**Background**
Teaching and research laboratories hang clamps, rings and condensers on the upright rod of a stand. They need a right-angle bosshead: the hand-tightened holder that fixes the stem of such a clamp square to the upright. Users reset it many times a day, often with glassware already in place. We make laboratory metalware and plan 20,000 a year.

**Goals**
- Height on the upright and reach of the stem are set and locked separately, by hand, without tools.
- It can be put on a rod from the side, since the rod's ends are often covered.
- Either end serves as the upright's end.
- At an ordinary hand torque of 1.5 N·m, a rod holds 200 N along its axis.
- It carries 50 N hung on the stem up to 100 mm from the holder.
- A hard 2 N·m leaves no lasting set.
- The rods cross at 90°, within 1°.

**Constraints**
- Uprights are standard stand rods, 12 to 12.7 mm in diameter. Stems are 8 to 13 mm. Frame rods up to 22 mm occur now and then and must also go in from the side.
- Closed for storage, it fits a drawer compartment 160 mm long.
- Mass is at most 260 g, so that a light stand stays steady.
- It works wet, is wiped with water or 70% ethanol, and goes from a cold room at 0 °C to a drying cabinet at 100 °C.
- Users must be able to clean its working surfaces without tools.
- Factory cost is to stay under 10 dollars.
- The tooling budget covers one machining fixture for the whole product, and there is no labour for fitting by hand.

**Design reasoning**

**What the hand and the hung load ask for**

1. **Two separate screws.** One screw that squeezes both rods would be cheaper, but loosening it to change height would also drop the stem. Each rod gets its own seat and knob screw, and both ends are alike.

2. **M8 × 1.25 thread.** With a greased thread and a dry tip I take a torque factor of 0.16.
   - Thrust at 1.5 N·m: 1,500 / (0.16 × 8) = 1,170 N. At 2 N·m it is 1,560 N.
   - M6 would turn a hard 2 N·m into 2,080 N, a third more load on the body for grip that nobody asked for. M10 would need a larger, heavier boss for the same wall round the thread.
   - The lead angle is about 3.2°, below the friction angle, so the screw stays where it is set.

**A seat that centres every rod**

3. **A 90° V, not a round bore.** A bore for 22 mm rods leaves a 12.7 mm rod 9.3 mm of play and one line of contact. The V gives two lines, and the screw aims at its root.
   - Each flank carries thrust / √2, so the three contacts together carry 2.41 times the thrust. At a friction of 0.15 the rod slides at 0.15 × 2.41 × 1,170 = about 420 N.
   - A 22 mm rod touches the flanks 11 mm from the root. They are flat out to 12.6 and 12.9 mm.

4. **Seats 26 mm long.** A load of 50 N, 100 mm beyond the seat's end and so 113 mm from its middle, gives 5.65 N·m. The offset between the two rod axes, 27 mm with 12.7 mm rods, adds 1.4 N·m in the other plane. Together they move a flank's reaction 7.05 N·m / 1,170 N = 6.0 mm from the middle of the seat. The flank reaches 12.7 mm, so the rod does not tip.

5. **Seats back to back, turned 90°.** A neck of 16 mm diameter joins them. Both screws lie on one axis, so one jig serves both threaded holes.

**An open side, and what it costs in strength**

6. **One arm per seat.** A closed frame with a leg on each side of the screw would carry the thrust almost without bending, but a rod could only enter over its end. I leave one side open: 25 mm between the boss and the short wing. The other side is a C-shaped arm with an inside radius of 14.9 mm.

7. **A T-section for the arm.** The flange is 13.5 × 4.5 mm, with a rib 6.5 mm thick and about 9 mm high on its back.
   - A flange alone, with the thrust 15.5 mm from its centre, would see about 560 MPa at 2 N·m. The steel's least yield is 205 MPa.
   - With the rib, simple bending plus tension gives about 106 MPa inside the arm. Its curvature raises that to an estimated 150 MPa.
   - A solid arm of the same depth would add 69 mm² of section over some 40 mm in each arm, about 44 g in all. That would break the mass limit.

8. **A flare from wing to arm.** The long wing is wider than the flange, and the step between them collects stress. A radius of 3.5 mm leads one into the other. I estimate 190 MPa there at 2 N·m, the highest figure with a stand rod in the seat. At 100 °C the steel's least yield falls to about 170 MPa, so the flare needs a larger radius or a thicker section before release.

**Metal that keeps its grip when wet and warm**

9. **Stainless steel 304, investment cast.** Die-cast zinc would be cheaper, but it creeps under a standing clamp load at 100 °C, and its plating would wear where rods rub. Die and sand casting also need draft: 1° along a seat uses up the whole squareness tolerance. A wax pattern needs none, and each half of it draws along its own rod. The seats are used as cast, which saves machining and serves the cost aim.

10. **Threads tapped straight into the casting.** Each boss is 16 mm across and 11 mm long, with 4 mm of wall round the thread. There are no inserts to buy or fit.

**A screw that fits the hand and the drawer**

11. **Stud of stainless steel 304, cold headed.** It is 54 mm long and 12 mm across the head. Turned from 12 mm bar, about half the metal would become chips, so at 40,000 a year the cost aim decides for heading and thread rolling.
    - It reaches 40 mm in from the boss's outer face. An 8 mm stem is gripped with 4.3 mm of travel left.
    - Closed and empty, the tip stays about 1.6 mm clear of the flanks.

12. **Phenolic knob (bakelite), moulded round the stud.** It stays stiff at 100 °C and stands ethanol. At a diameter of 35 mm, two opposed fingers push 1.5 N·m / 35 mm = 43 N each. It is 22 mm high; at 30 mm, two knobs and the 100 mm body would fill the drawer compartment completely.

13. **No retainer.** The screws turn right out, so both threads can be brushed and greased again. Their wear over many resets a day is not shown; a cycle test must settle how often to grease them.

**Making**

- **Body:** wax pattern, ceramic shell, pour, cut off. The gate sits on the end face of one seat and is ground flat. Drill, countersink and tap both bosses in one jig, then tumble and passivate.
- **Stud:** head stainless wire in three blows, trim the hexagon, roll the thread, tumble and passivate. The tip is chamfered.
- **Knob:** injection mould round the stud, which stands in the core half. Gate and flash are tumbled off. The mould asks for 1° of draft and a plain shoulder on the stud that keeps resin off the thread.
- **Bought in:** stainless wire, casting alloy, phenolic compound and PTFE grease. A stock screw threaded up to its head has no shoulder to seal the mould, so the stud is made.

**Assembly**

1. Mould a knob onto each finished stud.
2. Clear chips from the body and gauge both threads.
3. Put a trace of PTFE grease on each thread; stainless on stainless would otherwise gall.
4. Start each screw from the outer face of its boss.
5. On samples, clamp two gauge rods and check squareness and slip.
6. Run both screws in until the knobs' collars meet the bosses, and pack.

**Check against the brief**

| Target | Verdict |
|---|---|
| Separate setting, no tools, ends alike | Met |
| Uprights 12 to 12.7 mm, stems 8 to 13 mm | Met at both ends |
| 22 mm rod from the side | Met; opening 25 mm, screw backed out about 26 mm and still in full thread |
| 200 N along the rod at 1.5 N·m | To be tested; 420 N worked out with assumed friction |
| 50 N at 100 mm | To be tested; by calculation the rod does not tip |
| No set at 2 N·m | Missed at 100 °C by estimate: 190 MPa against about 170 MPa (205 MPa at room temperature) with a stand rod, and more with the largest rods; to be tested once the flare is stronger |
| 90° within 1° | To be tested on first castings |
| 160 mm closed | Met, 144 mm |
| 260 g | Met, 235 g |
| Wet, ethanol, 0 to 100 °C | Water and ethanol: met by choice of materials. Heat: the knob stays stiff, but the body's flare is too weak at 2 N·m |
| Cleaning without tools | Met; screws come out by hand |
| One fixture, no hand fitting | No hand fitting: met. One fixture: to be tested; both bosses share one jig, but the gate must then be ground without a fixture of its own |
| Under 10 dollars | Not costed; as-cast seats, direct threads, headed studs and one screw design used twice serve it |

**Weak spots**

- The margin at the flare is thin, and anything much over 2 N·m uses it up. At 100 °C there is none, which stays open until the flare is changed.
- The largest rods put a high stress on one spot behind the short wing, at the neck. For a 25 mm rod at 2 N·m I estimate 240 MPa there, above yield, so rods over 22 mm must be ruled out unless the neck is widened, and the set test must include large rods. A 22 mm rod bears 3.0 mm beyond the neck's edge instead of 4.5 mm, which by itself would bring the estimate down to 240 × 3.0 / 4.5 = about 160 MPa. But the seat also overhangs the round neck by 5 mm at each end, which eases less, so the stress there must be worked out against the hot yield, and the set test must show that a 22 mm rod stays below yield.
- Backing a screw out for a 22 mm rod takes about 21 turns.
- A screw taken out can be lost.
- Grip goes suddenly on loosening, so the other hand must hold the load. With glassware in place this hazard stays open: the buyer must be asked whether two-handed use will do.
- Bleach would pit the steel.

design.py (build123d, millimetres) builds the pieces and their assembly, and ends with product, the parts list, where each made piece names the folder of its shop programs. Its other words: bodies: what moves as one, the first standing still; joins: how the copies of a body hold; joints: a tree, each at 0 in the pose drawn; stops: copies that meet at the end of a range; order: each copy with the way it comes from, and how far; show: about six seconds of the product at work; stands: false if it is held, hung or bolted down; mounted: what a wall, door or bench holds; comes_out: pulls right out; carries: the load of its use; yearly: how many are made in a year; spec: the ratings, loads, sizes and flows of such a product.

FILE: design.py
"""Right-angle bosshead: one cast body with two crossed V-seats, and two knob screws."""
from math import sqrt

from build123d import *


LENGTH = 144  # over the knobs, screws closed
OPENING = 25  # boss to short wing; each seat takes rod 12 (12 to 12.7) and other rods from 6 to this size, those over 24 endwise
THREAD, PITCH = 8, 1.25  # M8, ISO 261

# Body: x is the axis of the screws
BODY_L = 100
BOSS_D, BOSS_L = 16, 11  # the neck between the seats has the same diameter
COUNTERSINK_D = 9
SEAT_L = 26  # along the rod
WING_T, LONG_WING = 3.3, 19.5
ARM_R, ARM_W, ARM_T = 14.9, 13.5, 4.5  # inside radius, width and thickness of the flange
RIB_T, RIB_R, RIB_X, RIB_Y = 6.5, 28, 24, 1  # thickness; radius and centre of the crest
THROAT_R, EDGE_R, WING_R = 0.3, 0.4, 0.5  # outside edges
JOIN_R, CORNER_R, BLEND_R = 0.5, 0.8, 1.2  # inside corners: ends of an arm, root of the V, foot of rib and neck
FLARE_R, FLARE_W = 3.5, ARM_W - 0.1
BOSS_X = BODY_L / 2 - BOSS_L  # inner face of a boss
ROOT_X = WING_T * sqrt(2)  # where the flanks of a 90 degree V meet; the backs of both seats meet in the middle
SHORT_WING = (BOSS_X - OPENING) * sqrt(2) - WING_T
ENDS = [Plane.XY, Plane(origin=(0, 0, 0), x_dir=(-1, 0, 0), z_dir=(0, 1, 0))]  # each rod lies along its plane's normal

# Knob: z = 0 is the face that meets the boss
KNOB_D, KNOB_H = 35, (LENGTH - BODY_L) / 2
COLLAR_D, COLLAR_H = 14, 2
HUB_D, HUB_R = 20, 0.6
RIM_Z, RIM_H = 11, 9
LOBES, LOBE_R, FLUTE_R, FLUTE_DEPTH = 8, 2.5, 5.5, 1.7
DOME_D, DOME_STEP = 30, 0.4
RECESS_D = 27.5
RECESS_Z, RECESS_R = 17, 1.2  # floor of the recess
DRAFT = 1

# Stud: the same origin as its knob
STUD_OUT, TIP_CHAMFER = 40, 1  # the flat tip stays clear of the flanks when closed
HEAD_D, HEAD_AF, HEAD_Z, HEAD_H = 12, 11, 9, 5  # blunt-cornered hexagon that keys the knob
SHOULDER_D, SHOULDER_Z = 10, 2.5  # its plain face shuts the knob's mould and keeps resin off the thread
SOCKET_D = SHOULDER_D + 0.5  # in the knob's collar, up to the shoulder: room for the thread's run-out
THREAD_END = SHOULDER_Z - 2  # stays outside the boss when closed


def throat():
    """The room for a rod: the V, the hollow of the arm and the face of the boss."""
    with BuildSketch() as room:
        Polygon((ROOT_X, 0), (BOSS_X, ROOT_X - BOSS_X), (BOSS_X, BOSS_X - ROOT_X), align=None)
        fillet(room.vertices().sort_by(Axis.Y)[0], ARM_R)
        fillet(room.vertices().sort_by(Axis.X)[0], CORNER_R)
    return room.sketch


def seat_block():
    """Both wings of a seat, before the throat is taken out."""
    with BuildPart() as seat:
        with BuildSketch(Plane((0, 0, 0), x_dir=(1, -1, 0), z_dir=(1, 1, 0))):  # the back of the long wing
            Rectangle(LONG_WING + FLARE_R, SEAT_L, align=(Align.MIN, Align.CENTER))
            with Locations((LONG_WING + SEAT_L / 2, 0)), GridLocations(0, FLARE_W + SEAT_L, 1, 2):
                RectangleRounded(SEAT_L, SEAT_L, FLARE_R, mode=Mode.SUBTRACT)
        extrude(amount=SHORT_WING)
        fillet(seat.edges(), WING_R)
    return seat.part


def arm_block():
    """Round-topped rib and flange of an arm, before the throat is taken out."""
    with BuildPart() as arm:
        with BuildSketch(Plane.YZ.offset(RIB_X)):
            with Locations((RIB_Y, 0)):
                SlotOverall(2 * RIB_R, RIB_T)
            split(bisect_by=Plane.YZ.offset(RIB_Y))
        revolve(axis=Axis((RIB_X, RIB_Y, 0), (0, 0, 1)))
        with BuildSketch():
            offset(throat(), ARM_T, kind=Kind.INTERSECTION)
        extrude(amount=ARM_W / 2, both=True)
        split(bisect_by=Plane.XZ.offset(1))  # both ends stop inside the neck and the boss
        split(bisect_by=Plane.YZ.offset(EDGE_R - ROOT_X))  # the rib starts inside the other seat
        sides = arm.edges().filter_by(lambda edge: round(abs(edge.center().Z), 2) == RIB_T / 2)
        fillet(sides.filter_by(lambda edge: edge.is_interior), BLEND_R)
        back = arm.edges().filter_by_position(Axis.Y, -RIB_R, -2).group_by(Axis.Z)
        fillet(back[0] + back[-1], EDGE_R)
    return arm.part


def body_casting():
    """The body as cast: two like ends, turned 90 degrees to each other."""
    seat, arm, room = seat_block(), arm_block(), throat()
    with BuildPart() as casting:
        Cylinder(BOSS_D / 2, BODY_L + BOSS_L, rotation=(0, 90, 0))  # the neck and both bosses
        add([end * seat for end in ENDS])
        fillet(casting.edges(Select.NEW).filter_by_position(Axis.X, -BOSS_D / 2, BOSS_D / 2), BLEND_R)
        for end in ENDS:
            add(end * arm)
            fillet([edge for edge in casting.edges(Select.NEW) if not BOSS_D / 2 < abs(edge.center().X) < BOSS_X], JOIN_R)
        Box(BODY_L, BODY_L, BODY_L, mode=Mode.INTERSECT)  # end faces
        with BuildSketch(*ENDS):
            add(room)
        extrude(amount=SEAT_L, both=True, mode=Mode.SUBTRACT)
        fillet(casting.edges(Select.NEW), THROAT_R)
    return casting.part


def make_body():
    casting = body_casting()
    with BuildPart() as body:
        add(casting)
        with Locations(Plane.YZ.offset(BODY_L / 2), Plane.ZY.offset(BODY_L / 2)):
            CounterSinkHole(THREAD / 2, COUNTERSINK_D / 2, BOSS_L + 2, 90)  # tapped through
    return body.part


def make_stud():
    with BuildPart() as stud:
        with BuildSketch(Plane.XY.offset(HEAD_Z)):
            Circle(HEAD_D / 2)
            RegularPolygon(HEAD_AF / 2, 6, major_radius=False, mode=Mode.INTERSECT)
        extrude(amount=HEAD_H)
        with BuildSketch(Plane.XY.offset(HEAD_Z)):
            Circle(SHOULDER_D / 2)
        extrude(amount=SHOULDER_Z - HEAD_Z)
        with BuildSketch(Plane.XY.offset(SHOULDER_Z)):
            Circle(THREAD / 2)
        extrude(amount=-SHOULDER_Z - STUD_OUT)
        chamfer(stud.edges().sort_by(Axis.Z)[0], TIP_CHAMFER)
    return stud.part


def knob_outside():
    """The knob as the mould forms it, parted at the lower edge of the rim."""
    with BuildPart() as knob:
        with BuildSketch(Plane.XY.offset(RIM_Z)) as lobes:
            Circle(KNOB_D / 2)
            with PolarLocations(KNOB_D / 2 - FLUTE_DEPTH + FLUTE_R, LOBES, start_angle=180 / LOBES):
                Circle(FLUTE_R, mode=Mode.SUBTRACT)
            fillet(lobes.vertices(), LOBE_R)
        extrude(amount=RIM_H)
        draft(knob.faces().filter_by(GeomType.CYLINDER), Plane.XY.offset(RIM_Z), DRAFT)
        with BuildSketch(Plane.XY.offset(RIM_Z)):
            Circle(RECESS_D / 2)
        extrude(amount=RECESS_Z - RIM_Z, taper=DRAFT, mode=Mode.SUBTRACT)
        levels = knob.edges().group_by(Axis.Z)
        fillet(levels[0] + levels[-1], EDGE_R)
        with BuildSketch(Plane.XY.offset(RECESS_Z)):
            Circle(HUB_D / 2)
        extrude(amount=COLLAR_H - RECESS_Z, taper=DRAFT)
        fillet(knob.edges().filter_by_position(Axis.Z, RECESS_Z, RECESS_Z), RECESS_R)
        with BuildSketch(Plane.XY.offset(COLLAR_H)):
            Circle(COLLAR_D / 2)
        extrude(amount=-COLLAR_H, taper=DRAFT)
        fillet(knob.edges().filter_by(GeomType.CIRCLE).filter_by_position(Axis.Z, 0, COLLAR_H), HUB_R)
        with BuildSketch():
            Circle(SOCKET_D / 2)
        extrude(amount=SHOULDER_Z, taper=DRAFT, mode=Mode.SUBTRACT)
        with BuildSketch(Plane.XZ):
            with BuildLine():
                dome = TangentArc((0, KNOB_H), (DOME_D / 2, RIM_Z + RIM_H + DOME_STEP), tangent=(1, 0))
                Polyline(dome @ 1, (DOME_D / 2, RIM_Z + RIM_H), (0, RIM_Z + RIM_H), dome @ 0)
            make_face()
        revolve()
    return knob.part


def make_knob():
    outside, stud = knob_outside(), make_stud()
    with BuildPart() as knob:
        add(outside)
        add(stud, mode=Mode.SUBTRACT)
    return knob.part


AXIS_Z = RIB_R - RIB_Y
KNOB_TURN = 15
SCREWS = [(1, "upright screw", 1), (2, "stem screw", -1)]  # copy, joint and end

if __name__ == "__main__":
    stud, knob = make_stud(), make_knob()
    places = [Location((side * BODY_L / 2, 0, AXIS_Z), (0, side * 90, side * KNOB_TURN)) for _, _, side in SCREWS]
    assembly = Compound(children=[
        Location((0, 0, AXIS_Z)) * make_body(),  # Body-1
        *[place * stud for place in places],  # Stud
        *[place * knob for place in places],  # Knob
    ])

# In use: a knob's degrees count outward from closed; torques are in N mm
ROD_D = 12.7  # rod 12, the usual upright and stem
TIP_X = BODY_L / 2 - STUD_OUT
PER_MM = 360 / PITCH
OPEN = round(22 * PER_MM)  # a rod of 16 passes between tip and short wing
TOUCH = round((ROOT_X + ROD_D / 2 * (1 + sqrt(2)) - TIP_X) * PER_MM)  # the tip meets the rod
TIGHT = TOUCH - 20  # arm, wings and stud spring by 0.07
OFF = round((STUD_OUT + PITCH) * PER_MM)  # the stud leaves its thread
FREE_TORQUE, STOP_TORQUE, GRIP_TORQUE, FULL_TORQUE = 20, 200, 1500, 2000
BREAKAWAY = 0.7  # of the tightening torque
THRUST = FULL_TORQUE / (0.16 * THREAD)  # N; torque factor of a greased thread and a dry tip
FLANK = ROD_D / 2 / sqrt(2)  # a rod touches each flank this far from the root, along and across the screw
WORKING_LOAD = 50  # N, on the stem
GRAMS = 235
WEIGHT = round(GRAMS * 0.00981, 1)  # N

OPENS = [[0, BREAKAWAY * STOP_TORQUE], [10, FREE_TORQUE], [OPEN, FREE_TORQUE]]
TIGHTENS = [[OPEN, FREE_TORQUE], [TOUCH, FREE_TORQUE], [TIGHT, GRIP_TORQUE]]
LOOSENS = [[TIGHT, BREAKAWAY * GRIP_TORQUE], [TOUCH, FREE_TORQUE], [TIGHT + 180, FREE_TORQUE]]
CLOSES = [[OPEN, FREE_TORQUE], [10, FREE_TORQUE], [0, STOP_TORQUE]]


def turn(act, screw, curve, mate=None):
    """One hand turns a knob while the other holds the body. The screw ends on its mate in the seat, or else the collar on the boss."""
    n, joint, side = screw
    return {"act": act, "joint": joint, "from": curve[0][0], "to": curve[-1][0], "grip": f"Knob-{n}", "hold": "Body-1",
            "at": [side * (BODY_L / 2 + RIM_Z + RIM_H / 2), 0, AXIS_Z + KNOB_D / 2],
            "by": [[f"Stud-{n}", "Body-1"], "grease", "rod in the seat" if mate else [f"Knob-{n}", "Body-1"]],
            **({"mate": mate} if mate else {}), "curve": curve, "source": "worked"}


def carry(act, mate, travel):
    """A hand takes the body by its neck and moves it to or from its mate."""
    return {"act": act, "mate": mate, "from": 0, "to": travel, "grip": "Body-1", "at": [-BOSS_D / 4, 0, AXIS_Z + BOSS_D / 2],
            "by": ["weight"], "curve": [[0, WEIGHT], [travel, WEIGHT]], "source": "worked"}


UPRIGHT, STEM = SCREWS

product = {
    "name": "Right-angle bosshead",
    "yearly": 20000,
    "pieces": {
        "Body": {"folder": "body", "material": "stainless steel 304", "finish": "stainless steel",
                 "threads": [{"male": False, "d": THREAD, "pitch": PITCH, "from": [side * BODY_L / 2, 0, 0], "to": [side * BOSS_X, 0, 0]}
                             for _, _, side in SCREWS]},
        "Stud": {"folder": "stud", "material": "stainless steel 304", "finish": "stainless steel",
                 "threads": [{"male": True, "d": THREAD, "pitch": PITCH, "from": [0, 0, -STUD_OUT], "to": [0, 0, THREAD_END]}]},
        "Knob": {"folder": "knob", "material": "bakelite", "finish": "black plastic"},
    },
    "bodies": {"body": ["Body-1"], **{joint: [f"Stud-{n}", f"Knob-{n}"] for n, joint, _ in SCREWS}},
    "joins": [[f"Knob-{n}", f"Stud-{n}", "overmould"] for n, _, _ in SCREWS],
    "joints": [{"name": joint, "type": "screw", "on": "body", "moves": joint, "at": [side * BODY_L / 2, 0, AXIS_Z], "axis": [side, 0, 0],
                "pitch": PITCH, "range": [0, OFF], "comes_out": True} for _, joint, side in SCREWS],
    "stops": [{"joint": joint, "at": 0, "between": [f"Knob-{n}", "Body-1"]} for n, joint, _ in SCREWS],
    "order": [  # a knob is moulded round its stud, not pushed on, and each screw is turned in
        *[{"group": joint, "steps": [{"put": [f"Stud-{n}"]}, {"put": [f"Knob-{n}"], "from": [side, 0, 0], "travel": KNOB_H}]}
          for n, joint, side in SCREWS],
        {"put": ["Body-1"]},
        # each thread gets a trace of PTFE grease first, against galling
        *[{"put": [f"@{joint}"], "from": [side, 0, 0], "travel": STUD_OUT + 5} for _, joint, side in SCREWS],
    ],
    "show": [
        *[{"move": {joint: OPEN}, "seconds": 1.7} for _, joint, _ in SCREWS],
        *[{"move": {joint: angle for _, joint, _ in SCREWS}, "seconds": 1.5} for angle in (TIGHT, 0)],
    ],
    "stands": False, "mounted": ["Body-1"],
    "carries": [{"on": ["Body-1"], "newtons": WORKING_LOAD}],
    "spec": {
        "size": [LENGTH, None, None], "grams": GRAMS,
        "mates": [["Body-1", "rod 12"]],
        "wetted": [], "meets": ["water", "ethanol"], "range_c": [-20, 120],
        "loads": [  # a rod presses on the tip and on both flanks
            *[{"joint": joint, "newton_metres": FULL_TORQUE / 1000} for _, joint, _ in SCREWS],
            *[{"on": f"Stud-{n}", "newtons": THRUST, "way": [side, 0, 0], "at": [side * TIP_X, 0, AXIS_Z]} for n, _, side in SCREWS],
            *[{"on": "Body-1", "newtons": THRUST / sqrt(2), "way": [-side, y, z], "at": [side * (ROOT_X + FLANK), y * FLANK, AXIS_Z + z * FLANK]}
              for side, y, z in [(1, 1, 0), (1, -1, 0), (-1, 0, 1), (-1, 0, -1)]],
        ],
        "acts": [
            carry("lift", "bench", 100),
            turn("open the upright screw", UPRIGHT, OPENS),
            turn("open the stem screw", STEM, OPENS),
            carry("put the seat on the upright", "rod 12", 30),
            turn("tighten on the upright", UPRIGHT, TIGHTENS, "rod 12"),
            carry("lay the stem in its seat", "rod 12", 30),
            turn("tighten on the stem", STEM, TIGHTENS, "rod 12"),
            turn("loosen to change the height", UPRIGHT, LOOSENS, "rod 12"),
            turn("loosen to change the reach", STEM, LOOSENS, "rod 12"),
            turn("close empty", UPRIGHT, CLOSES),
        ],
    },
}
